**Product brief: hand-cranked pigeon automaton**

**Who it is for**
- A small workshop makes it in an open edition, 60 a year, for collectors and gallery shops.
- It is a tabletop display piece for adults, not a toy. The works are part of the show and must stay in view.

**What it does**
- Turning a crank makes two pigeons walk to and fro on a platform.
- Each bird runs at least 40 mm and turns round at the end. By mid-run it faces within 40 degrees of the way it is going.
- The birds walk at unequal speeds, one at least 40 per cent faster than the other. The pair must not repeat its pattern within 100 turns of the crank.
- At one crank turn a second, each there-and-back trip takes 2 to 5 seconds.
- The hand is the only power, and the motion stops when the hand stops.

**Size and mass**
- Within 120 x 80 mm in plan and 150 mm in height, in every position of birds and crank.
- Under 100 g.

**Loads**
- No more than 10 N mm at the crank in normal running.
- 20 N straight down on the crank handle, with the base held.
- 20 N straight down on the platform.

**Where it stands**
- Loose on a table or shelf, without scratching it. One hand steadies it while the other turns.
- In heated rooms, where the humidity changes with the seasons.

**Open**
- Layout, materials, processes and suppliers.

# The design

## What two unequal walks demand

At one crank turn a second, a trip of 2 to 5 s needs a reduction of 2 to 5. The two reductions must differ by 40 per cent and share no short common cycle. Each bird needs a 40 mm run, a way to turn round, and very little drag, because only 10 N mm is available at the crank. The accidental loads are 20 N on the handle and 20 N on the platform.

## Carrying and turning a bird

| Question | Option | Result |
|---|---|---|
| Guiding the bird | Carriage in a straight slide | With a 12 mm guide pushed 20 mm below its line, it jams at a friction of 12/(2 x 20) = 0.3. Dry wood reaches that. |
| | **Rocking lever under a slot** | One pivot, and no carriage to jam. |
| Platform | Flat | The lever's arc drops 88 x (1 - cos 15.5°) = 3.2 mm, which the bird must take up on its rod. |
| | **Arched about the lever pivot** | The bird keeps nearly the same height on its rod. |
| Turning round | Rack along the slot | Half a turn spread over the run leaves the bird sideways at mid-run. |
| | **Trailing heel, like a castor** | Turns only after the lever reverses, with no extra drive. |
| Unequal speed | One gear, two throws | The pattern repeats on every trip. |
| | **Two gear ratios** | The pattern is long. |

Each main gear turns 30 mm above the lever pivot and carries a pin at 8 mm radius. The lever swings asin(8/30) = 15.5 degrees each way, and the bird, 88 mm from the pivot, runs 47 mm. The lever slot is 26 x 3.2 mm and leaves the 3 mm pin 3.5 mm spare at each end. One stroke takes 1.4 times as long as the other, which suits a walk.

## Five gears on three axle lines

A 6-tooth pinion drives a 12-tooth intermediate gear, which drives a 17-tooth main gear on the right. On the left, a 9-tooth gear on the same intermediate axle drives a 20-tooth main gear. Both main meshes add up to 29 teeth, so at module 1.75 both have centres of 25.4 mm and the main gears share one axle line.

The reductions are 17/6 = 2.83 and 2 x 20/9 = 4.44. The right bird is 57 per cent faster. The ratio of the two is 51:80, so the pattern repeats only after 80 x 2.83 = 227 turns.

A 6-tooth pinion needs corrected teeth. Its profile is shifted by +0.6 mm and the intermediate gear's by -0.45 mm. The main meshes have 0.4 mm of backlash and the pinion's 0.26 mm, before lacquer, so that swelling wood does not lock them.

## A heel that steers

The bird swivels and slides on a 1.2 mm rod and rests on a rubber heel 5 mm behind it. When the lever reverses, the heel grips and the bird swings round. By the castor law, a bird that starts 12 degrees off dead astern comes within 35 degrees of its way in 5 x ln(tan 84°/tan 17.5°) = 17 mm.

The rod is bent to a hook inside the bird. The hook keeps the bird on. It also meets a dog on the bird's socket 12 degrees short of the slot's line at either end, so heel and tail always swing on the outboard side.

## The hand's torque

A 2 g bird on rubber with a friction of 1.2 drags with 0.024 N, or about 2 N mm at its lever. With the pin at its nearest to the pivot, 22 mm, both birds ask 2 x 8/22 x (6/17 + 9/40) = 0.4 N mm of the crank. Even if each of the two meshes on a path doubles that, it stays under 2 N mm. The handle's own weight adds up to about 0.5 N mm. The rest of the 10 N mm is for bearings. At the knob's 13.8 mm radius the limit is 0.7 N.

## Pieces and how they are made

At 60 a year, routing and turning need no moulds. Inside corners have a radius of at least 0.8 mm for a small cutter.

| Pieces | Material | Process |
|---|---|---|
| Base, platform | Cherry | Routed on both sides |
| Levers | Cherry, grain lengthwise | Routed, tip drilled |
| Pigeons | Cherry, painted | Drilled, carved from both sides |
| Four wooden gears, crank disc | Plywood of three crossed cherry layers | Routed in one set-up |
| Spine, 7 mm | Plywood | Holes and outline routed in one set-up, so all axle centres agree; edges chamfered on both faces |
| Pinion | Acetal | Routed from sheet |
| Bushes, spacer, bird sockets | Acetal | Turned; socket dogs milled |
| Axles, sleeve, pins, pivot rod, crank cap | Brass | Turned; squares milled on the intermediate axle |
| Bird rods | Brass wire | Bent |
| Thrust washer | Brass shim | Laser-cut |
| Knob; its washer | Walnut; PTFE | Turned |
| Heels; feet | EPDM cord; cork | Sawn; laser-cut |

The mass limit settles the gears. The two main gears hold about 6 cm³, which in brass would be about 50 g.

Brass journals of 4.35 mm run in acetal bushes reamed to 4.5 mm, and pressing the bushes in takes part of that play. The main gears run on headed stubs pressed into a sleeve in the spine. Their heads are sunk in the gears, so the levers pass 0.3 mm outside. The disc drives the pinion through a 5.5 mm square hub, so the crank axle need not carry the drive.

Cord, shim, wire, sheet and rod are bought as stock. There are no cables.

## Putting it together

1. Glue feet and spine to the base. Fit the bushes, sleeve and pivot rod.
2. Fit each main gear with its bush and pin, and press in its stub.
3. Fit the crank axle with its washer, then the intermediate axle with its spacer and gears, then the pinion.
4. Fit the disc with its knob, and press on the cap.
5. Glue on the platform and slide on the levers.
6. Build each bird on its rod, then glue the rod through the slot into the lever. Hold the bird on a stop, toed in 12 degrees with its tail outward, while the glue sets.

The gears and axles are pressed or glued for good, so service means cleaning in place. A bent bird rod must be drilled out.

## Verdict on the brief

| Target | Verdict |
|---|---|
| 120 x 80 x 150 mm | Met: at most about 104 x 72 x 128 mm, with the knob forward |
| Under 100 g | Estimated at 80 to 90 g, of which the base is 30 g; to be weighed. The base is 10 mm thick, as 12 mm would add 6 g |
| 40 mm run | Met: 47 mm |
| Facing its way by mid-run | 17 mm of 47 by the castor law; to be tested |
| 40 per cent faster; no repeat in 100 turns | Met: 57 per cent; 227 turns |
| Trips of 2 to 5 s | Met: 2.8 and 4.4 s |
| 10 N mm at the crank | Under 3 N mm before bearing friction; to be tested |
| 20 N on the handle | With the knob at the bottom and the push at its middle, the axle sees 20 x 16.7/4.3 = 77 MPa, and 103 MPa with the push at the knob's outer end. C360 brass yields at about 124 MPa even when annealed, so the axle holds; the disc's pin hole is to be tested. Missed if a bird is held while the crank is pushed round |
| 20 N on the platform | Near a corner of the platform, the worst place, the spine's neck sees about 11 MPa, where plywood breaks from about 34 MPa; the glued joint and the wood beside the slots are to be tested. The brief holds the base only for the handle, so here the piece must stand by itself. On a base 42 mm wide the feet would end 11 mm inside the platform's edge, and a push there would tip it. Four feet under a base of 72 x 94 mm reach 30 mm sideways and 42 mm lengthwise, past the platform's 27.5 and 39.7 mm. A push on the side edge leans the spine 550 x 90²/(2 x 8000 x 343) = 0.8 mm further out, within the 2.5 mm to spare. The cork gives too: a tilt of 0.9 degrees moves the edge 104 x tan 0.9° = 1.6 mm, nearly all that is left, so a push at the very edge is to be tested |
| Hand power, works in view | Met |
| Stops with the hand | Not shown: the handle's weight gives up to 0.5 N mm and the birds' drag at most 0.4 N mm, so bearing friction must do the rest. To be tested; if the handle sinks, the disc needs a counterweight |
| Loose on a table, no scratches | Met: four cork feet |
| Seasonal humidity | Crossed layers and backlash are there for it; the gears' swelling has yet to be worked out against the pinion's 0.26 mm, less lacquer, and to be tested |

The trade-offs, of which the bird rods and the beaks stay open:
- **Bird rods.** They are thin so that the slots stay narrow. About 4 N on a bird, 15 mm above the lever, gives 60/0.17 = 350 MPa and bends the rod. With the left bird held at mid-stroke, 1.3 N on the knob can do it, and less near the ends. There is no clutch. Question to the buyer: must the handle take its 20 N with a bird held as well? If so, before release each lever must become a yoke and a rod arm that both turn on the pivot rod, with friction between them that slips below 4 N at the bird, at the cost of more parts and a wider mechanism.
- **Levers without collars.** A lever pushed outward tilts and binds about 2.5 mm out, still on its rod and pin.
- **Beaks.** When both birds turn at once they pass with an estimated 1.2 mm, or about 0.5 mm with all play against them. The first pair must show it.

The model still has each lever in one piece, with no slipping joint.

design.py (build123d, millimetres) builds the pieces and their assembly, and ends with product, the parts list, where each made piece names the folder of its shop programs. Its other words: bodies: what moves as one, the first standing still; joins: how the copies of a body hold; joints: a tree, each at 0 in the pose drawn; stops: copies that meet at the end of a range; loops: pins that close a linkage; couples: gears, screws, belts and cables; followers: pushed along until they touch; order: each copy with the way it comes from, and how far; show: about six seconds of the product at work; along: threaded on before the wire is fixed; yearly: how many are made in a year; spec: the ratings, loads, sizes and flows of such a product; tolerances: datums, sizes and fits that matter, by piece.

FILE: design.py
"""Hand-cranked automaton: two pigeons walk to and fro on an arched platform, at unequal speeds."""
import math

from build123d import *


# Fits, on diameter
RUN = 0.15  # brass journal in an acetal bush; pressing the bush in takes 0.04 to 0.1 of it
WOOD_RUN = 0.2  # brass pin in bare wood
PIVOT_RUN = 0.1  # a lever that is pushed outward cocks and binds halfway to the end of its rod
GLUE = 0.05  # glue line round a pin or a square
TENON_GLUE = 0.1  # glue line round a tenon
BRASS_PRESS = 0.03  # finish-turned spigot in a reamed bore, H7/s7
BUSH_PRESS = 0.05  # acetal in wood, with a knurl on top of it
SHIM_RUN = 0.25  # spigot in a laser-cut washer
FLOAT = 0.15  # end float at each running face
LEAD, FINE_LEAD = 0.3, 0.15  # lead-in chamfers, those in bores
CORNER_R = 0.8  # inside corners, just over the smallest cutter

# Brass stock and bearings
PIN_D = 3
BORE_D = 4.5
JOURNAL_D = BORE_D - RUN
SEAT_D = 7.5
HEAD_D = 6
SQUARE = 3  # across the flats of the driving squares

# Gear train: pinion, right intermediate, right main; left intermediate, left main
MODULE = 1.75
PRESSURE_ANGLE = 25
BACKLASH = 0.4  # before lacquer, of a pair whose shifts cancel
PINION_TEETH = 6
RIGHT_IDLER_TEETH, RIGHT_MAIN_TEETH = 12, 17
LEFT_IDLER_TEETH, LEFT_MAIN_TEETH = 9, 20
# By number of teeth: outside diameter, root diameter, and the shift in mm that keeps a wheel's tips on its driver's involute
TOOTH_FORMS = {
    PINION_TEETH: (14.5, 6.8, 0.6),
    RIGHT_IDLER_TEETH: (23.4, 16, -0.45),
    RIGHT_MAIN_TEETH: (33.2, 26.2, 0.45),
    LEFT_IDLER_TEETH: (19.1, 11.8, 0.2),
    LEFT_MAIN_TEETH: (38, 30.3, -0.2),
}
GEAR_T, PINION_T = 4, 5
THROW = 8  # radius of the drive pins

# Axles, as (y, z); angles run from +y toward +z
PIVOT = (0, 21)
PIVOT_TO_MAIN = 30
IDLER_WAY, CRANK_WAY = 197, 140  # from the main to the intermediate axle, and on to the crank
MAIN_TO_IDLER = MODULE * (RIGHT_IDLER_TEETH + RIGHT_MAIN_TEETH) / 2
IDLER_TO_CRANK = MODULE * (PINION_TEETH + RIGHT_IDLER_TEETH) / 2


def polar(radius, angle, centre=(0, 0)):
    return centre[0] + radius * math.cos(math.radians(angle)), centre[1] + radius * math.sin(math.radians(angle))


MAIN = polar(PIVOT_TO_MAIN, 90, PIVOT)
IDLER = polar(MAIN_TO_IDLER, IDLER_WAY, MAIN)
CRANK = polar(IDLER_TO_CRANK, CRANK_WAY, IDLER)

# Feet and base
FOOT_D, FOOT_T = 20, 2
FOOT_X, FOOT_Y = 20, 32  # the feet reach past the platform's edge all round, against tipping by a push on it
BASE_W, BASE_L, BASE_H = 72, 94, 10
BASE_RIM_R = 2  # rounding of the lower edge
BASE_FULLNESS, BASE_PLAN_FULLNESS = 2.6, 4  # of the dome and of the outline: 2 is an ellipse
BASE_MORTISE = 6

# Platform, arched about the lever pivot
ARCH_R = 83  # of its rim
PLATFORM_W = 55
PLATFORM_L = 82  # along the arch
CROWN, PLATFORM_UNDER = 5.8, 1.8  # above and below the rim
PLAN_FULLNESS, NOSE_FULLNESS, UNDER_FULLNESS = 3.5, 7, 4
TRACK_W, TRACK_L = 2.1, 51
PLATFORM_MORTISE = 4

# Spine
SPINE_T, SPINE_EDGE = 7, 0.5
SPINE_FOOT_W, SPINE_TOP_W = 14, 10
ARM_R = 10.2
ARM_ROOT_Z = 64.5
ARM_BLEND, ROOT_BLEND = 4, 2
BASE_TOP_Z = FOOT_T + BASE_H
PLATFORM_UNDER_Z = PIVOT[1] + ARCH_R - PLATFORM_UNDER
SPINE_HOLES = {PIN_D + GLUE: [PIVOT], HEAD_D + GLUE: [MAIN], SEAT_D: [IDLER, CRANK]}
PIVOT_ROD_L = 40

# Levers and bird rods
LEVER_T = 4.2
LEVER_L = 80  # ends just under the platform, to keep the rod's free length short
LEVER_BOSS_D = 10
LEVER_ROOT_W, LEVER_TIP_W, LEVER_YOKE_W = 6, 5, 10
LEVER_SLOT_L = 26
ROD_D = 1.2  # about 4 N on a bird bends it
ROD_L, ROD_DEPTH = 24.6, 8  # straight length, and how much of it is glued in the lever
HOOK_R, HOOK_L = 1.8, 0.3  # the top is bent over inside the bird: it keeps the bird on, and stops its turn

# Crank
DISC_D, DISC_T = 28, 4
CRANK_R, LOBE_D = 13.8, 9
CRANK_HEAD_T = 1.8
CRANK_FLANGE_D, CRANK_FLANGE_T = 9, 2
THRUST_D, THRUST_T = 7, 0.3
CAP_D, CAP_T = 8.5, 1.4
CAP_HUB_D, CAP_HUB_L = 5, 0.5  # sunk in the disc
SPIGOT_D = 3.5  # carries pinion and cap
PINION_HUB, PINION_HUB_L = 5.5, DISC_T - CAP_HUB_L  # the square by which the disc drives the pinion
KNOB_BORE, KNOB_SEAT_D = 4.8, 4  # the pin's step clamps the washer on the disc
KNOB_D, KNOB_L, KNOB_BELLY = 14.4, 10.8, 6.5
KNOB_NECK_D, KNOB_NECK_L = 10, 2
KNOB_WASHER_D, KNOB_WASHER_T = 6.4, 1.8
KNOB_HEAD_T = 2.2

# Stations along the axles, from the middle of the spine
SPINE_X = SPINE_T / 2
GEAR_X = 6  # inner faces of the wooden gears
LEVER_X = 10.3  # inner faces of the levers
TRACK_X = LEVER_X + LEVER_T / 2  # rods and slots lie over the levers' middles, 0
SLEEVE_X = 4
PIN_TIP_X = 19.2
FLANGE_D, IDLER_FLANGE_T = 10, 1.5
STUB_HEAD_T, STUB_SPIGOT_L = 1, 3.5
GEAR_FLANGE_T = GEAR_X - SLEEVE_X - FLOAT
STUB_JOURNAL_L = GEAR_X + GEAR_T - STUB_HEAD_T - SLEEVE_X
GEAR_BUSH_L = STUB_JOURNAL_L - GEAR_FLANGE_T - 2 * FLOAT
COLLAR_X = SPINE_X + IDLER_FLANGE_T + FLOAT
BUSH_PROUD = 0.4  # the spacer runs on the bush, whatever the plywood swells
SPACER_X = SPINE_X + BUSH_PROUD + FLOAT
SPACER_T = GEAR_X - SPACER_X
SPACER_BORE = 3.65  # over the square's corners: the spacer stops on the journal's end, and the gear on the spacer
CRANK_HEAD_X = -SPINE_X - FLOAT
THRUST_X = SPINE_X + CRANK_FLANGE_T + FLOAT
PINION_X = THRUST_X + THRUST_T
DISC_X = PINION_X + PINION_T
CAP_X = DISC_X + DISC_T
KNOB_X = CAP_X + KNOB_WASHER_T + FLOAT
KNOB_JOURNAL_L = KNOB_L + 2 * FLOAT
KNOB_SHANK_L = KNOB_JOURNAL_L + KNOB_WASHER_T + DISC_T
DRIVE_PIN_L = PIN_TIP_X - GEAR_X

# Pigeons: sections from tail to beak, as (x, half width, underside, back)
PIGEON_ROWS = [
    (-18, 4.0, 12.0, 12.9),
    (-16, 3.7, 11.1, 12.9),
    (-14, 3.3, 9.6, 12.9),
    (-12, 3.8, 7.1, 13.0),
    (-10, 5.0, 4.6, 13.3),
    (-8, 6.1, 2.8, 13.5),
    (-6, 6.6, 1.5, 13.7),
    (-4, 6.7, 0.7, 13.7),
    (-2, 6.6, 0.3, 13.6),
    (0, 6.1, 0.4, 13.3),
    (2, 5.1, 1.3, 13.1),
    (4, 3.8, 3.3, 13.0),
    (5.3, 2.9, 5.8, 13.3),
    (6.6, 2.6, 8.1, 14.2),
    (8, 2.7, 9.1, 14.7),
    (9.4, 2.8, 9.4, 14.6),
    (10.5, 2.5, 9.6, 14.0),
    (11.4, 1.8, 9.6, 12.9),
    (12.2, 1.0, 9.3, 11.4),
    (13, 0.5, 9.0, 10.0),  # the beaks clear each other when both birds turn at once
]
PIGEON_FULLNESS = 2.2
EYE, EYE_R = (9.7, 2.1, 12.4), 1.1
CERE, CERE_R = (11.3, 0, 11.9), 1.1  # the swelling over the beak
# How each bird is carried on its rod: nose-up angle, and the shift of its body along and up
LEFT_STANCE = (0, 0.8, 0.6)
RIGHT_STANCE = (16, 1.2, 2)
HOCK, HOCK_D, HOCK_H, HOCK_TAPER = (-4.5, 3, 1.4), 2, 4.5, 20  # carved beside the heel, clear of the platform
# The heel is a castor: a rubber stud that trails the rod and swings the bird round when the lever reverses.
# Its grip on the lacquer is about three times the pull of the bird's tail on the arch's slope.
HEEL_TRAIL, HEEL_D, HEEL_L = 5, 2, 5
TOE_IN = 12  # the socket's dog stops a bird this far short of its slot's line, so that heel and tail stay outboard
SOCKET_D, SOCKET_L, SOCKET_Z = 5, 10, 2
SOCKET_BORE = ROD_D + 0.1
DOG_H = 3.7  # room for the rod's hook, and for the bird to rise and fall on the crown
HOOK_SWEEP = 180 - 2 * TOE_IN
DOG_APEX = (-ROD_D / 2 / math.cos(math.radians(TOE_IN)), 0)  # where the dog's two faces would meet

CRANK_ANGLE = 255
RIGHT_PIN_NEAR, LEFT_PIN_NEAR = 238, 325
RIGHT_TOE, LEFT_TOE = TOE_IN, 145  # from facing away, turned toward the other bird
RIGHT_HEADING, LEFT_HEADING = 90 + RIGHT_TOE, 90 - LEFT_TOE
RIGHT_SEAT, LEFT_SEAT = 87.9, 87.7  # from the lever pivot to the heels

UP = (Align.CENTER, Align.CENTER, Align.MIN)
DOWN = (Align.CENTER, Align.CENTER, Align.MAX)


def rims(part, d, *heights):
    """The round edges of diameter d at these heights."""
    return [e for e in part.edges().filter_by(GeomType.CIRCLE) if abs(2 * e.radius - d) < 1e-3 and any(abs(e.arc_center.Z - z) < 1e-3 for z in heights)]


def mouths(part):
    """The edges of all openings in the face on z = 0, which looks toward the spine."""
    return [e for wire in part.faces().sort_by(Axis.Z)[0].inner_wires() for e in wire.edges()]


def full_circle(angle, fullness):
    """A point of the unit superellipse: a fullness of 2 is a circle, more is squarer."""
    x, y = polar(1, angle)
    scale = (abs(x) ** fullness + abs(y) ** fullness) ** (-1 / fullness)
    return x * scale, y * scale


def oval(half_width, above, below, fullness_above=2, fullness_below=2):
    """A closed section about the origin, with its own height and fullness on each side of its widest line."""
    steps, halves = 12, []
    for height, fullness in ((above, fullness_above), (-below, fullness_below)):
        points = [Vector(half_width * x, height * y) for x, y in (full_circle(180 * k / steps, fullness) for k in range(steps + 1))]
        rise = Vector(0, height * math.pi / steps)
        halves.append(Edge.make_spline(points, [rise, -rise], parameters=list(range(steps + 1)), scale=False))
    return Face(Wire(halves))


def toothed(teeth):
    """A gear's outline: involute flanks drawn as arcs, radial under the base circle, with round roots. A tooth points along +x."""
    pitch_r, pitch = MODULE * teeth / 2, 360 / teeth
    base_r = pitch_r * math.cos(math.radians(PRESSURE_ANGLE))
    tip_d, root_d, shift = TOOTH_FORMS[teeth]
    tip_r, root_r = tip_d / 2, root_d / 2
    thicker = shift * math.tan(math.radians(PRESSURE_ANGLE)) - BACKLASH / 4

    def half_tooth(radius):
        involute = lambda r: math.tan(a := math.acos(min(base_r / r, 1))) - a
        return pitch / 4 + math.degrees(involute(pitch_r) - involute(radius) + thicker / pitch_r)

    half_gap = math.radians(pitch / 2 - half_tooth(base_r))
    round_r = root_r * math.cos(half_gap) / (1 - math.sin(half_gap))
    flank_r = max(base_r, round_r)
    flank = (flank_r, (flank_r + tip_r) / 2, tip_r)
    with BuildSketch(mode=Mode.PRIVATE) as outline:
        with BuildLine():
            for k in range(teeth):
                middle = k * pitch
                for side in (-1, 1):
                    ThreePointArc(*(polar(r, middle + side * half_tooth(r)) for r in flank))
                    if round_r < flank_r:
                        Line(*(polar(r, middle + side * half_tooth(r)) for r in (round_r, flank_r)))
                CenterArc((0, 0), tip_r, middle - half_tooth(tip_r), 2 * half_tooth(tip_r))
                ThreePointArc(polar(round_r, middle + half_tooth(round_r)), polar(root_r, middle + pitch / 2), polar(round_r, middle + pitch - half_tooth(round_r)))
        make_face()
    return outline.sketch


def make_base():
    dome = [full_circle(angle, BASE_FULLNESS) for angle in (0, 10, 20, 30, 40, 50, 60, 70, 78, 86)]
    levels = [(BASE_RIM_R + z, 1, BASE_RIM_R - r) for r, z in (polar(BASE_RIM_R, -angle) for angle in (90, 68, 45, 22))]
    levels += [(BASE_RIM_R + (BASE_H - BASE_RIM_R) * rise, size, 0) for size, rise in dome]
    with BuildPart() as base:
        for z, size, inset in levels:
            with BuildSketch(Plane.XY.offset(z)):
                add(oval(BASE_W / 2 * size - inset, BASE_L / 2 * size - inset, BASE_L / 2 * size - inset, BASE_PLAN_FULLNESS, BASE_PLAN_FULLNESS))
        loft()
        with BuildSketch(Plane.XY.offset(BASE_H - BASE_MORTISE)):
            RectangleRounded(SPINE_T + TENON_GLUE, SPINE_FOOT_W + TENON_GLUE, CORNER_R)
        extrude(amount=BASE_H, mode=Mode.SUBTRACT)
    return base.part


def make_foot():
    with BuildPart() as foot:
        Cylinder(FOOT_D / 2, FOOT_T, align=UP)
    return foot.part


def make_spine():
    foot, top = SPINE_FOOT_W / 2, SPINE_TOP_W / 2
    column = [(foot, BASE_TOP_Z - BASE_MORTISE), (foot, BASE_TOP_Z), (top, PLATFORM_UNDER_Z), (top, PLATFORM_UNDER_Z + PLATFORM_MORTISE)]
    root = (-foot + (foot - top) * (ARM_ROOT_Z - BASE_TOP_Z) / (PLATFORM_UNDER_Z - BASE_TOP_Z), ARM_ROOT_Z)
    with BuildPart() as spine:
        with BuildSketch() as outline:
            Polygon(*column, *((-y, z) for y, z in reversed(column)), align=None)
            SlotCenterPoint(tuple((a + b) / 2 for a, b in zip(IDLER, CRANK)), CRANK, 2 * ARM_R)
            Polygon(polar(ARM_R, IDLER_WAY + 90, IDLER), polar(ARM_R, IDLER_WAY + 90, MAIN), root, polar(ARM_R, IDLER_WAY - 90, IDLER), IDLER, align=None)
            nearest = lambda point: outline.vertices().sort_by_distance((*point, 0))[0]
            fillet(nearest(root), ROOT_BLEND)
            fillet([nearest(polar(ARM_R, 90, IDLER)), nearest((-foot, IDLER[1] - ARM_R / 2))], ARM_BLEND)
            fillet(outline.vertices().group_by(Axis.Y)[0] + outline.vertices().group_by(Axis.Y)[-1], CORNER_R)
        extrude(amount=SPINE_T)
        for d, centres in SPINE_HOLES.items():
            with Locations(*((*centre, SPINE_T) for centre in centres)):
                Hole(d / 2)
        faces = spine.faces().sort_by(Axis.Z)
        chamfer(faces[0].outer_wire().edges() + faces[-1].outer_wire().edges(), SPINE_EDGE)
        chamfer([e for d in SPINE_HOLES for e in rims(spine, d, 0, SPINE_T)], LEAD)
    return spine.part


def make_platform():
    """The origin is the highest point of the rim."""
    with BuildPart() as platform:
        for angle in (-84, -76, -68, -60, -52, -44, -35, -25, -13, 0, 13, 25, 35, 44, 52, 60, 68, 76, 84):
            across, along = full_circle(angle, PLAN_FULLNESS)
            thick = math.sqrt(1 - abs(along) ** NOSE_FULLNESS)
            slope = math.degrees(along * PLATFORM_L / 2 / ARCH_R)
            with BuildSketch(Pos(0, 0, -ARCH_R) * Rot(-slope, 0, 0) * Pos(0, 0, ARCH_R) * Plane.XZ.location):
                add(oval(across * PLATFORM_W / 2, thick * CROWN, thick * PLATFORM_UNDER, fullness_below=UNDER_FULLNESS))
        loft()
        with BuildSketch():
            with Locations((-TRACK_X, 0), (TRACK_X, 0)):
                SlotOverall(TRACK_L, TRACK_W, rotation=90)
        extrude(amount=2 * CROWN, both=True, mode=Mode.SUBTRACT)
        with BuildSketch(Plane.XY.offset(PLATFORM_MORTISE - PLATFORM_UNDER)):
            RectangleRounded(SPINE_T + TENON_GLUE, SPINE_TOP_W + TENON_GLUE, CORNER_R)
        extrude(amount=-2 * PLATFORM_MORTISE, mode=Mode.SUBTRACT)
    return platform.part


def make_lever():
    """The origin is the pivot, on the face toward the spine."""
    with BuildPart() as lever:
        with BuildSketch() as outline:
            Polygon((-LEVER_ROOT_W / 2, 0), (LEVER_ROOT_W / 2, 0), (LEVER_ROOT_W / 2, PIVOT_TO_MAIN), (LEVER_TIP_W / 2, LEVER_L), (-LEVER_TIP_W / 2, LEVER_L), (-LEVER_ROOT_W / 2, PIVOT_TO_MAIN), align=None)
            Circle(LEVER_BOSS_D / 2)
            with Locations((0, PIVOT_TO_MAIN)):
                SlotCenterToCenter(LEVER_SLOT_L - PIN_D - WOOD_RUN, LEVER_YOKE_W, rotation=90)
            fillet([v for v in outline.vertices() if 0 < v.Y < LEVER_L - 1 and abs(v.X) < LEVER_ROOT_W / 2 + 0.1], 2 * CORNER_R)
            with Locations((0, PIVOT_TO_MAIN)):
                SlotOverall(LEVER_SLOT_L, PIN_D + WOOD_RUN, rotation=90, mode=Mode.SUBTRACT)
        extrude(amount=LEVER_T)
        with Locations((0, 0, LEVER_T)):
            Hole((PIN_D + PIVOT_RUN) / 2)
        chamfer([e for e in mouths(lever) if e.center().Y > LEVER_BOSS_D], LEAD)
        chamfer(rims(lever, PIN_D + PIVOT_RUN, 0), FINE_LEAD)
        with Locations(Plane((0, LEVER_L, LEVER_T / 2), z_dir=(0, 1, 0))):
            Hole((ROD_D + GLUE) / 2, ROD_DEPTH)
    return lever.part


def pin(d, length, lead=0):
    with BuildPart() as plain:
        Cylinder(d / 2, length, align=UP)
        if lead:
            chamfer(rims(plain, d, 0, length), lead)
    return plain.part


def make_pivot_rod():
    return pin(PIN_D, PIVOT_ROD_L, LEAD)


def make_drive_pin():
    return pin(PIN_D, DRIVE_PIN_L, LEAD)


def make_bird_rod():
    """The hook points along +x."""
    with BuildPart() as rod:
        with BuildLine(Plane.XZ):
            Line((0, 0), (0, ROD_L))
            JernArc((0, ROD_L), (0, 1), HOOK_R, -90)
            Line((HOOK_R, ROD_L + HOOK_R), (HOOK_R + HOOK_L, ROD_L + HOOK_R))
        with BuildSketch():
            Circle(ROD_D / 2)
        sweep()
        chamfer(rod.faces().filter_by(GeomType.PLANE).edges(), FINE_LEAD)
    return rod.part


def make_heel():
    return pin(HEEL_D, HEEL_L)


def main_gear(teeth):
    with BuildPart() as gear:
        extrude(toothed(teeth), amount=GEAR_T)
        with Locations((0, 0, GEAR_T)):
            Hole(SEAT_D / 2)
        with Locations((THROW, 0, GEAR_T)):
            Hole((PIN_D + GLUE) / 2)
        chamfer(mouths(gear), LEAD)
    return gear.part


def make_right_main_gear():
    return main_gear(RIGHT_MAIN_TEETH)


def make_left_main_gear():
    return main_gear(LEFT_MAIN_TEETH)


def square_bored_gear(teeth):
    with BuildPart() as gear:
        extrude(toothed(teeth), amount=GEAR_T)
        with BuildSketch():
            RectangleRounded(SQUARE + GLUE, SQUARE + GLUE, CORNER_R)
        extrude(amount=GEAR_T, mode=Mode.SUBTRACT)
        chamfer(mouths(gear), LEAD)
    return gear.part


def make_right_intermediate_gear():
    return square_bored_gear(RIGHT_IDLER_TEETH)


def make_left_intermediate_gear():
    return square_bored_gear(LEFT_IDLER_TEETH)


def make_pinion():
    with BuildPart() as pinion:
        extrude(toothed(PINION_TEETH), amount=PINION_T)
        with BuildSketch(Plane.XY.offset(PINION_T)):
            RectangleRounded(PINION_HUB, PINION_HUB, CORNER_R)
        extrude(amount=PINION_HUB_L)
        chamfer(pinion.faces().sort_by(Axis.Z)[-1].edges(), LEAD)
        Hole(SPIGOT_D / 2)
    return pinion.part


def make_crank_disc():
    with BuildPart() as disc:
        with BuildSketch() as outline:
            Circle(DISC_D / 2)
            with Locations((CRANK_R, 0)):
                Circle(LOBE_D / 2)
            fillet([v for v in outline.vertices() if abs(v.Y) > 1], 2 * CORNER_R)
            RectangleRounded(PINION_HUB + GLUE, PINION_HUB + GLUE, CORNER_R, mode=Mode.SUBTRACT)
        extrude(amount=DISC_T)
        with Locations((CRANK_R, 0, DISC_T)):
            Hole((KNOB_SEAT_D + GLUE) / 2)
        chamfer(disc.faces().sort_by(Axis.Z)[-1].outer_wire().edges(), LEAD)
        chamfer(rims(disc, KNOB_SEAT_D + GLUE, DISC_T), FINE_LEAD)
    return disc.part


def flanged_bush(flange_d, flange_t, length):
    """The origin is under the flange; the body points along +z."""
    with BuildPart() as bush:
        Cylinder(flange_d / 2, flange_t, align=DOWN)
        Cylinder((SEAT_D + BUSH_PRESS) / 2, length, align=UP)
        Hole(BORE_D / 2)
        chamfer(rims(bush, SEAT_D + BUSH_PRESS, length) + rims(bush, BORE_D, length), LEAD)
        chamfer(rims(bush, BORE_D, -flange_t), FINE_LEAD)
    return bush.part


def make_crank_bush():
    return flanged_bush(CRANK_FLANGE_D, CRANK_FLANGE_T, SPINE_T)


def make_intermediate_bush():
    return flanged_bush(FLANGE_D, IDLER_FLANGE_T, SPINE_T + BUSH_PROUD)


def make_gear_bush():
    return flanged_bush(FLANGE_D, GEAR_FLANGE_T, GEAR_BUSH_L)


def ring(d, bore, length, edge=0, lead=0):
    with BuildPart() as plain:
        Cylinder(d / 2, length, align=UP)
        Hole(bore / 2)
        if edge:
            chamfer(rims(plain, d, 0, length), edge)
        if lead:
            chamfer(rims(plain, bore, 0, length), lead)
    return plain.part


def make_axle_sleeve():
    return ring(HEAD_D, PIN_D, 2 * SLEEVE_X, FINE_LEAD, FINE_LEAD)


def make_spacer():
    return ring(FLANGE_D, SPACER_BORE, SPACER_T)


def make_thrust_washer():
    return ring(THRUST_D, SPIGOT_D + SHIM_RUN, THRUST_T)


def make_knob_washer():
    return ring(KNOB_WASHER_D, KNOB_SEAT_D + GLUE, KNOB_WASHER_T)


def make_bird_socket():
    """The top is cut away on the +x side, where the rod's hook sweeps; what stands is the dog."""
    with BuildPart() as socket:
        Cylinder((SOCKET_D + BUSH_PRESS) / 2, SOCKET_L, align=UP)
        Hole(SOCKET_BORE / 2)
        chamfer(rims(socket, SOCKET_D + BUSH_PRESS, 0, SOCKET_L), LEAD)
        chamfer(rims(socket, SOCKET_BORE, 0), FINE_LEAD)
        with BuildSketch(Plane.XY.offset(SOCKET_L)):
            Polygon(DOG_APEX, *(polar(SOCKET_D, way, DOG_APEX) for way in (-HOOK_SWEEP / 2, 0, HOOK_SWEEP / 2)), align=None)
        extrude(amount=-DOG_H, mode=Mode.SUBTRACT)
    return socket.part


def make_crank_cap():
    """The origin is under the flange; the hub points along +z."""
    with BuildPart() as cap:
        Cylinder(CAP_D / 2, CAP_T, align=DOWN)
        Cylinder(CAP_HUB_D / 2, CAP_HUB_L, align=UP)
        Hole(SPIGOT_D / 2)
        chamfer(rims(cap, CAP_D, -CAP_T), LEAD)
        chamfer(rims(cap, CAP_HUB_D, CAP_HUB_L) + rims(cap, SPIGOT_D, CAP_HUB_L), FINE_LEAD)
    return cap.part


def make_stub_axle():
    """The origin is the shoulder that stops on the sleeve; the spigot points along +z."""
    with BuildPart() as stub:
        Cylinder((PIN_D + BRASS_PRESS) / 2, STUB_SPIGOT_L, align=UP)
        Cylinder(JOURNAL_D / 2, STUB_JOURNAL_L, align=DOWN)
        with Locations((0, 0, -STUB_JOURNAL_L)):
            Cylinder(HEAD_D / 2, STUB_HEAD_T, align=DOWN)
        chamfer(rims(stub, PIN_D + BRASS_PRESS, STUB_SPIGOT_L) + rims(stub, HEAD_D, -STUB_JOURNAL_L - STUB_HEAD_T), LEAD)
    return stub.part


def make_intermediate_axle():
    """The origin is the middle; z points away from the collar."""
    with BuildPart() as axle:
        with Locations((0, 0, -COLLAR_X)):
            Cylinder(JOURNAL_D / 2, COLLAR_X + SPACER_X, align=UP)
            Cylinder(HEAD_D / 2, GEAR_X - COLLAR_X, align=DOWN)
        with BuildSketch():
            RectangleRounded(SQUARE, SQUARE, CORNER_R)
        extrude(amount=GEAR_X + GEAR_T, both=True)
        ends = axle.faces().sort_by(Axis.Z)
        chamfer(ends[0].edges() + ends[-1].edges(), LEAD)
    return axle.part


def make_crank_axle():
    """The origin lies in the middle of the spine; z points away from the head."""
    with BuildPart() as axle:
        with Locations((0, 0, CRANK_HEAD_X)):
            Cylinder(HEAD_D / 2, CRANK_HEAD_T, align=DOWN)
            Cylinder(JOURNAL_D / 2, THRUST_X - CRANK_HEAD_X, align=UP)
        with Locations((0, 0, THRUST_X)):
            Cylinder((SPIGOT_D + BRASS_PRESS) / 2, CAP_X + CAP_T - THRUST_X, align=UP)
        chamfer(rims(axle, HEAD_D, CRANK_HEAD_X - CRANK_HEAD_T) + rims(axle, SPIGOT_D + BRASS_PRESS, CAP_X + CAP_T), LEAD)
    return axle.part


def make_knob_pin():
    """The origin is under the head; the shank points along +z."""
    with BuildPart() as knob_pin:
        Cylinder(HEAD_D / 2, KNOB_HEAD_T, align=DOWN)
        Cylinder((KNOB_BORE - WOOD_RUN) / 2, KNOB_JOURNAL_L, align=UP)
        Cylinder(KNOB_SEAT_D / 2, KNOB_SHANK_L, align=UP)
        chamfer(rims(knob_pin, HEAD_D, -KNOB_HEAD_T), LEAD)
        chamfer(rims(knob_pin, KNOB_SEAT_D, KNOB_SHANK_L), FINE_LEAD)
    return knob_pin.part


def make_knob():
    neck, belly, nose_r = KNOB_NECK_D / 2, KNOB_D / 2, KNOB_L - KNOB_BELLY
    with BuildPart() as knob:
        with BuildSketch(Plane.XZ) as profile:
            with BuildLine():
                Polyline((belly - nose_r, KNOB_L), (0, KNOB_L), (0, 0), (neck, 0), (neck, KNOB_NECK_L))
                TangentArc((belly, KNOB_BELLY), (neck, KNOB_NECK_L), tangent=(0, -1))
                TangentArc((belly, KNOB_BELLY), (belly - nose_r, KNOB_L), tangent=(0, 1))
            make_face()
            fillet(profile.vertices().sort_by_distance((neck, KNOB_NECK_L, 0))[0], 2 * CORNER_R)
        revolve(axis=Axis.Z)
        Hole(KNOB_BORE / 2)
        chamfer(rims(knob, KNOB_BORE, 0, KNOB_L), FINE_LEAD)
    return knob.part


def pigeon(nose_up, along, lift):
    """The rod is the z axis, the heel's sole lies on z = 0, and the bird looks along +x."""
    stance = Pos(along, 0, lift) * Rot(0, -nose_up, 0)
    with BuildPart() as bird:
        for x, half_width, underside, back in PIGEON_ROWS:
            with BuildSketch(stance * Pos(x, 0, (underside + back) / 2) * Plane.YZ.location):
                add(oval(half_width, (back - underside) / 2, (back - underside) / 2, PIGEON_FULLNESS, PIGEON_FULLNESS))
        loft()
        with Locations(*(stance * Pos(EYE[0], side * EYE[1], EYE[2]) for side in (-1, 1))):
            Sphere(EYE_R)
        with Locations(stance * Pos(*CERE)):
            Sphere(CERE_R)
        with Locations(HOCK):
            Cone(HOCK_D / 2, HOCK_D / 2 + HOCK_H * math.tan(math.radians(HOCK_TAPER)), HOCK_H, align=UP)
        Cylinder(SOCKET_D / 2, SOCKET_Z + SOCKET_L, align=UP, mode=Mode.SUBTRACT)
        with Locations((-HEEL_TRAIL, 0, 0)):
            Cylinder((HEEL_D + GLUE) / 2, HEEL_L, align=UP, mode=Mode.SUBTRACT)
    return bird.part


def make_left_pigeon():
    return pigeon(*LEFT_STANCE)


def make_right_pigeon():
    return pigeon(*RIGHT_STANCE)


def meshed(angle, teeth, way, other_teeth, near=0):
    """The angle, nearest to near, of a gear that lies in direction way from a gear at this angle."""
    pitch = 360 / other_teeth
    first = way + 180 - pitch / 2 - (angle - way) * teeth / other_teeth
    return first + pitch * round((near - first) / pitch)


def lean(pin_angle):
    """A lever's angle from upright, for its main gear at this angle."""
    y, z = polar(THROW, pin_angle, (0, PIVOT_TO_MAIN))
    return math.degrees(math.atan2(-y, z))


def on_axle(centre, x, angle=0, way=1):
    """The place of a piece whose z axis lies along an axle and points to the right (way 1) or the left (way -1)."""
    return Pos(x, *centre) * Rot(angle, 0, 0) * Plane.YZ.location * Rot(90 - 90 * way, 0, 0)


def on_lever(side, angle, radius, heading=0):
    """A place on a bird rod."""
    return Pos(side * TRACK_X, *PIVOT) * Rot(angle, 0, 0) * Pos(0, 0, radius) * Rot(0, 0, heading)

IDLER_ANGLE = meshed(CRANK_ANGLE, PINION_TEETH, CRANK_WAY - 180, RIGHT_IDLER_TEETH)
LEFT_IDLER_ANGLE = IDLER_ANGLE + 180
RIGHT_ANGLE = meshed(IDLER_ANGLE, RIGHT_IDLER_TEETH, IDLER_WAY - 180, RIGHT_MAIN_TEETH, RIGHT_PIN_NEAR)
LEFT_ANGLE = meshed(LEFT_IDLER_ANGLE, LEFT_IDLER_TEETH, IDLER_WAY - 180, LEFT_MAIN_TEETH, LEFT_PIN_NEAR)
RIGHT_LEAN, LEFT_LEAN = lean(RIGHT_ANGLE), lean(LEFT_ANGLE)
RIGHT_PIN, LEFT_PIN = polar(THROW, RIGHT_ANGLE, MAIN), polar(THROW, LEFT_ANGLE, MAIN)
KNOB = polar(CRANK_R, CRANK_ANGLE, CRANK)
FEET = [(x, y) for y in (-FOOT_Y, FOOT_Y) for x in (-FOOT_X, FOOT_X)]

if __name__ == "__main__":
    foot, lever, rod, socket, heel = make_foot(), make_lever(), make_bird_rod(), make_bird_socket(), make_heel()
    gear_bush, stub_axle, drive_pin = make_gear_bush(), make_stub_axle(), make_drive_pin()
    assembly = Compound(children=[
        Pos(0, 0, FOOT_T) * make_base(),  # Base-1
        *[Pos(x, y, 0) * foot for x, y in FEET],  # Foot
        on_axle((0, 0), -SPINE_X) * make_spine(),  # Spine-1
        Pos(0, 0, PIVOT[1] + ARCH_R) * make_platform(),  # Platform-1
        on_axle(PIVOT, -PIVOT_ROD_L / 2) * make_pivot_rod(),  # Pivot rod-1
        on_axle(MAIN, -SLEEVE_X) * make_axle_sleeve(),  # Axle sleeve-1
        on_axle(MAIN, SLEEVE_X, way=-1) * stub_axle,  # Stub axle-1
        on_axle(MAIN, -SLEEVE_X) * stub_axle,  # Stub axle-2
        on_axle(CRANK, SPINE_X, way=-1) * make_crank_bush(),  # Crank bush-1
        on_axle(IDLER, SPINE_X, way=-1) * make_intermediate_bush(),  # Intermediate bush-1
        on_axle(CRANK, 0, CRANK_ANGLE) * make_crank_axle(),  # Crank axle-1
        on_axle(CRANK, THRUST_X) * make_thrust_washer(),  # Thrust washer-1
        on_axle(CRANK, PINION_X, CRANK_ANGLE) * make_pinion(),  # Pinion-1
        on_axle(CRANK, DISC_X, CRANK_ANGLE) * make_crank_disc(),  # Crank disc-1
        on_axle(CRANK, CAP_X, way=-1) * make_crank_cap(),  # Crank cap-1
        on_axle(KNOB, DISC_X + KNOB_SHANK_L, way=-1) * make_knob_pin(),  # Knob pin-1
        on_axle(KNOB, CAP_X) * make_knob_washer(),  # Knob washer-1
        on_axle(KNOB, KNOB_X) * make_knob(),  # Knob-1
        on_axle(IDLER, 0, IDLER_ANGLE, -1) * make_intermediate_axle(),  # Intermediate axle-1
        on_axle(IDLER, -GEAR_X) * make_spacer(),  # Spacer-1
        on_axle(IDLER, GEAR_X, IDLER_ANGLE) * make_right_intermediate_gear(),  # Right intermediate gear-1
        on_axle(IDLER, -GEAR_X, LEFT_IDLER_ANGLE, -1) * make_left_intermediate_gear(),  # Left intermediate gear-1
        on_axle(MAIN, GEAR_X, RIGHT_ANGLE) * make_right_main_gear(),  # Right main gear-1
        on_axle(MAIN, -GEAR_X, LEFT_ANGLE, -1) * make_left_main_gear(),  # Left main gear-1
        on_axle(MAIN, GEAR_X) * gear_bush,  # Gear bush-1
        on_axle(MAIN, -GEAR_X, way=-1) * gear_bush,  # Gear bush-2
        on_axle(RIGHT_PIN, GEAR_X) * drive_pin,  # Drive pin-1
        on_axle(LEFT_PIN, -GEAR_X, way=-1) * drive_pin,  # Drive pin-2
        on_axle(PIVOT, LEVER_X, RIGHT_LEAN) * lever,  # Lever-1
        on_axle(PIVOT, -LEVER_X, LEFT_LEAN + 180, -1) * lever,  # Lever-2
        on_lever(1, RIGHT_LEAN, LEVER_L - ROD_DEPTH, 180) * rod,  # Bird rod-1
        on_lever(-1, LEFT_LEAN, LEVER_L - ROD_DEPTH) * rod,  # Bird rod-2
        on_lever(1, RIGHT_LEAN, RIGHT_SEAT + SOCKET_Z, RIGHT_HEADING) * socket,  # Bird socket-1
        on_lever(-1, LEFT_LEAN, LEFT_SEAT + SOCKET_Z, LEFT_HEADING) * socket,  # Bird socket-2
        on_lever(1, RIGHT_LEAN, RIGHT_SEAT, RIGHT_HEADING) * Pos(-HEEL_TRAIL, 0, 0) * heel,  # Heel-1
        on_lever(-1, LEFT_LEAN, LEFT_SEAT, LEFT_HEADING) * Pos(-HEEL_TRAIL, 0, 0) * heel,  # Heel-2
        on_lever(1, RIGHT_LEAN, RIGHT_SEAT, RIGHT_HEADING) * make_right_pigeon(),  # Right pigeon-1
        on_lever(-1, LEFT_LEAN, LEFT_SEAT, LEFT_HEADING) * make_left_pigeon(),  # Left pigeon-1
    ])

CHERRY, PALE_CHERRY, GREY_CHERRY = ("cherry", "cherry"), ("cherry", "#d29870 cherry"), ("cherry", "#716e6c paint")
CHERRY_PLY = ("plywood", "cherry")
BRASS, DRAWN_BRASS = ("brass C360", "brass"), ("brass C260", "brass")
WHITE_ACETAL, BLACK_ACETAL = ("acetal (POM)", "white plastic"), ("acetal (POM)", "black plastic")
MADE_OF = {
    "Base": PALE_CHERRY,
    "Foot": ("cork", "cork"),
    "Spine": ("plywood", "black paint"),
    "Platform": PALE_CHERRY,
    "Pivot rod": BRASS,
    "Axle sleeve": BRASS,
    "Stub axle": BRASS,
    "Crank bush": WHITE_ACETAL,
    "Intermediate bush": BLACK_ACETAL,
    "Crank axle": BRASS,
    "Thrust washer": DRAWN_BRASS,
    "Pinion": WHITE_ACETAL,
    "Crank disc": CHERRY_PLY,
    "Crank cap": BRASS,
    "Knob pin": BRASS,
    "Knob washer": ("PTFE", "white plastic"),
    "Knob": ("walnut", "walnut"),
    "Intermediate axle": BRASS,
    "Spacer": WHITE_ACETAL,
    "Right intermediate gear": CHERRY_PLY,
    "Left intermediate gear": CHERRY_PLY,
    "Right main gear": CHERRY_PLY,
    "Left main gear": CHERRY_PLY,
    "Gear bush": BLACK_ACETAL,
    "Drive pin": BRASS,
    "Lever": CHERRY,
    "Bird rod": DRAWN_BRASS,
    "Bird socket": BLACK_ACETAL,
    "Right pigeon": GREY_CHERRY,
    "Left pigeon": GREY_CHERRY,
    "Heel": ("rubber EPDM", "dark grey rubber"),
}

X_AXIS, FROM_RIGHT, FROM_LEFT, FROM_ABOVE = [1, 0, 0], [1, 0, 0], [-1, 0, 0], [0, 0, 1]
IDLER_RATIO = -PINION_TEETH / RIGHT_IDLER_TEETH
RIGHT_RATIO, LEFT_RATIO = -RIGHT_IDLER_TEETH / RIGHT_MAIN_TEETH, -LEFT_IDLER_TEETH / LEFT_MAIN_TEETH
LOWEST_SEAT = LEVER_L - ROD_DEPTH + ROD_L + HOOK_R + ROD_D / 2 - SOCKET_Z - SOCKET_L  # the bird's roof lies on the hook
BIRD_LIFT = 1.7  # from there until the socket meets the hook's bend
SHOW_STEP, SHOW_END, SHOW_SPEED = 60, 1920, 300  # degrees of the crank, and degrees a second
RIGHT_ROD, LEFT_ROD = [0, *polar(1, 90 + RIGHT_LEAN)], [0, *polar(1, 90 + LEFT_LEAN)]
RIGHT_UNDER, LEFT_UNDER = [-v for v in RIGHT_ROD], [-v for v in LEFT_ROD]


def hinge(name, on, centre, x, **more):
    return {"name": name, "type": "hinge", "on": on, "moves": name, "at": [x, *centre], "axis": X_AXIS, **more}


def put(copy, way, travel):
    return {"put": [copy], "from": way, "travel": travel}


def swivel(name, lever, side, angle, seat, toe):
    """A bird's joint on its rod, from stop to stop."""
    ranges = {"slide": [LOWEST_SEAT - seat, LOWEST_SEAT + BIRD_LIFT - seat], "turn": sorted(side * (end - toe) for end in (TOE_IN, 180 - TOE_IN))}
    at = list(on_lever(side, angle, seat + SOCKET_Z).position)
    return {"name": name, "type": "turn-slide", "on": lever, "moves": name, "at": at, "axis": [0, *polar(1, 90 + angle)], "range": ranges}


def castor(toe, pin_angle, ratio, crank):
    """A bird's toe after so many degrees of the crank: the heel grips and trails the rod, until the dog meets the hook."""
    for k in range(crank):
        run = math.radians(lean(pin_angle + (k + 1) * ratio) - lean(pin_angle + k * ratio)) * RIGHT_SEAT
        toe = 2 * math.degrees(math.atan(math.tan(math.radians(toe / 2)) * math.exp(run / HEEL_TRAIL)))
        toe = min(max(toe, TOE_IN), 180 - TOE_IN)
    return toe


def walk(crank):
    """A step of the show. No gearing turns the birds: they take the angles that their heels give them."""
    right_turn = castor(RIGHT_TOE, RIGHT_ANGLE, IDLER_RATIO * RIGHT_RATIO, crank) - RIGHT_TOE
    left_turn = LEFT_TOE - castor(LEFT_TOE, LEFT_ANGLE, IDLER_RATIO * LEFT_RATIO, crank)
    move = {"crank": crank, "knob": -crank, "right pigeon.turn": right_turn, "left pigeon.turn": left_turn}
    return {"move": move, "seconds": SHOW_STEP / SHOW_SPEED, "steady": True}


SWIVELS = [swivel("right pigeon", "right lever", 1, RIGHT_LEAN, RIGHT_SEAT, RIGHT_TOE), swivel("left pigeon", "left lever", -1, LEFT_LEAN, LEFT_SEAT, LEFT_TOE)]

product = {
    "name": "Hand-cranked pigeon automaton",
    "yearly": 60,
    "pieces": {name: {"folder": name.lower().replace(" ", "_"), "material": material, "finish": finish} for name, (material, finish) in MADE_OF.items()},
    "bodies": {
        "frame": ["Base-1", "Spine-1", "Platform-1"],
        "crank": ["Crank axle-1", "Thrust washer-1", "Pinion-1", "Crank disc-1", "Crank cap-1", "Knob pin-1", "Knob washer-1"],
        "knob": ["Knob-1"],
        "intermediate": ["Intermediate axle-1", "Spacer-1", "Right intermediate gear-1", "Left intermediate gear-1"],
        "right gear": ["Right main gear-1", "Gear bush-1", "Drive pin-1"],
        "left gear": ["Left main gear-1", "Gear bush-2", "Drive pin-2"],
        "right lever": ["Lever-1", "Bird rod-1"],
        "left lever": ["Lever-2", "Bird rod-2"],
        "right pigeon": ["Right pigeon-1", "Bird socket-1", "Heel-1"],
        "left pigeon": ["Left pigeon-1", "Bird socket-2", "Heel-2"],
    },
    "joins": [
        *[[f"Foot-{n + 1}", "Base-1", "glue"] for n in range(len(FEET))],
        ["Spine-1", "Base-1", "glue"],
        ["Platform-1", "Spine-1", "glue"],
        ["Pivot rod-1", "Spine-1", "glue"],
        ["Axle sleeve-1", "Spine-1", "glue"],
        ["Crank bush-1", "Spine-1", "press"],
        ["Intermediate bush-1", "Spine-1", "press"],
        ["Stub axle-1", "Axle sleeve-1", "press"],
        ["Stub axle-2", "Axle sleeve-1", "press"],
        ["Pinion-1", "Crank axle-1", "press"],
        ["Crank cap-1", "Crank axle-1", "press"],
        ["Crank cap-1", "Crank disc-1", "glue"],
        ["Knob pin-1", "Crank disc-1", "glue"],
        ["Right intermediate gear-1", "Intermediate axle-1", "glue"],
        ["Left intermediate gear-1", "Intermediate axle-1", "glue"],
        ["Gear bush-1", "Right main gear-1", "press"],
        ["Gear bush-2", "Left main gear-1", "press"],
        ["Drive pin-1", "Right main gear-1", "glue"],
        ["Drive pin-2", "Left main gear-1", "glue"],
        ["Bird rod-1", "Lever-1", "glue"],
        ["Bird rod-2", "Lever-2", "glue"],
        ["Bird socket-1", "Right pigeon-1", "press"],
        ["Bird socket-2", "Left pigeon-1", "press"],
        ["Heel-1", "Right pigeon-1", "glue"],
        ["Heel-2", "Left pigeon-1", "glue"],
    ],
    "joints": [
        hinge("crank", "frame", CRANK, 0, holds_by="hand"),
        hinge("knob", "crank", KNOB, KNOB_X + KNOB_L / 2),
        hinge("intermediate", "frame", IDLER, 0),
        hinge("right gear", "frame", MAIN, GEAR_X),
        hinge("left gear", "frame", MAIN, -GEAR_X),
        hinge("right lever", "frame", PIVOT, LEVER_X + LEVER_T / 2),
        hinge("left lever", "frame", PIVOT, -LEVER_X - LEVER_T / 2),
        *SWIVELS,
    ],
    "stops": [
        {"joint": f"{joint['name']}.{move}", "at": at, "between": [copy, f"Bird rod-{n}"]}
        for n, joint in enumerate(SWIVELS, 1)
        for move, copies in (("turn", [f"Bird socket-{n}"] * 2), ("slide", [f"{joint['name'].capitalize()}-1", f"Bird socket-{n}"]))
        for at, copy in zip(joint["range"][move], copies)
    ],
    "couples": [
        {"follows": "intermediate", "drive": "crank", "ratio": IDLER_RATIO, "between": ["Right intermediate gear-1", "Pinion-1"]},
        {"follows": "right gear", "drive": "intermediate", "ratio": RIGHT_RATIO, "between": ["Right main gear-1", "Right intermediate gear-1"]},
        {"follows": "left gear", "drive": "intermediate", "ratio": LEFT_RATIO, "between": ["Left main gear-1", "Left intermediate gear-1"]},
    ],
    "loops": [
        {"between": ["right lever", "right gear"], "type": "slot", "at": [LEVER_X + LEVER_T / 2, *RIGHT_PIN], "axis": X_AXIS, "along": RIGHT_ROD},
        {"between": ["left lever", "left gear"], "type": "slot", "at": [-LEVER_X - LEVER_T / 2, *LEFT_PIN], "axis": X_AXIS, "along": LEFT_ROD},
    ],
    "followers": [
        {"joint": "right pigeon.slide", "between": ["Heel-1", "Platform-1"], "toward": -1},
        {"joint": "left pigeon.slide", "between": ["Heel-2", "Platform-1"], "toward": -1},
    ],
    "order": [
        {"put": ["Base-1"]},
        {"put": [f"Foot-{n + 1}" for n in range(len(FEET))], "from": [0, 0, -1], "travel": 10},
        put("Spine-1", FROM_ABOVE, 15),
        {"put": ["Crank bush-1", "Intermediate bush-1", "Axle sleeve-1"], "from": FROM_RIGHT, "travel": 15},
        put("Pivot rod-1", FROM_RIGHT, 30),
        {"group": "right gear", "steps": [{"put": ["Right main gear-1"]}, put("Gear bush-1", FROM_LEFT, 10), put("Drive pin-1", FROM_RIGHT, 10)]},
        put("@right gear", FROM_RIGHT, 15),
        put("Stub axle-1", FROM_RIGHT, 20),
        {"group": "left gear", "steps": [{"put": ["Left main gear-1"]}, put("Gear bush-2", FROM_RIGHT, 10), put("Drive pin-2", FROM_LEFT, 10)]},
        put("@left gear", FROM_LEFT, 15),
        put("Stub axle-2", FROM_LEFT, 20),
        put("Crank axle-1", FROM_LEFT, 30),
        put("Thrust washer-1", FROM_RIGHT, 15),
        put("Intermediate axle-1", FROM_RIGHT, 30),
        put("Spacer-1", FROM_LEFT, 20),
        put("Left intermediate gear-1", FROM_LEFT, 15),
        put("Right intermediate gear-1", FROM_RIGHT, 15),
        put("Pinion-1", FROM_RIGHT, 15),
        {"group": "handle", "steps": [{"put": ["Knob pin-1"]}, put("Knob-1", FROM_LEFT, 20), put("Knob washer-1", FROM_LEFT, 10), put("Crank disc-1", FROM_LEFT, 10)]},
        put("@handle", FROM_RIGHT, 15),
        put("Crank cap-1", FROM_RIGHT, 10),
        put("Platform-1", FROM_ABOVE, 15),
        put("Lever-1", FROM_RIGHT, 25),
        put("Lever-2", FROM_LEFT, 25),
        # Each rod goes through its slot into the lever; while the glue sets, the bird is held on a stop, toed in by TOE_IN with its tail outward
        {"group": "right pigeon", "steps": [{"put": ["Bird rod-1"]}, put("Bird socket-1", RIGHT_UNDER, 30), put("Right pigeon-1", RIGHT_ROD, 15), put("Heel-1", RIGHT_UNDER, 10)]},
        put("@right pigeon", RIGHT_ROD, 25),
        {"group": "left pigeon", "steps": [{"put": ["Bird rod-2"]}, put("Bird socket-2", LEFT_UNDER, 30), put("Left pigeon-1", LEFT_ROD, 15), put("Heel-2", LEFT_UNDER, 10)]},
        put("@left pigeon", LEFT_ROD, 25),
    ],
    "tolerances": {  # these press fits alone keep the main gears and the crank on
        "Stub axle": {"features": [{"at": [(PIN_D + BRASS_PRESS) / 2, 0, STUB_SPIGOT_L / 2], "size": "h7"}]},
        "Crank axle": {"features": [{"at": [(SPIGOT_D + BRASS_PRESS) / 2, 0, CAP_X], "size": "h7"}]},
    },
    "show": [walk(crank) for crank in range(SHOW_STEP, SHOW_END + 1, SHOW_STEP)],
    "spec": {
        "size": [None, None, 127],
        "grams": 85,
        "loads": [
            {"joint": "crank", "newton_metres": 0.01},
            {"on": "Knob-1", "newtons": 20, "way": [0, 0, -1]},
            {"on": "Platform-1", "newtons": 20, "way": [0, 0, -1]},
        ],
        # 2 N mm at a lever is its bird's drag; a whole stroke takes more than one turn of the crank
        "work": [{"drive": "crank", "by": "finger", "out": f"{side} lever", "travel": 30, "newtons": 2} for side in ("right", "left")],
    },
}
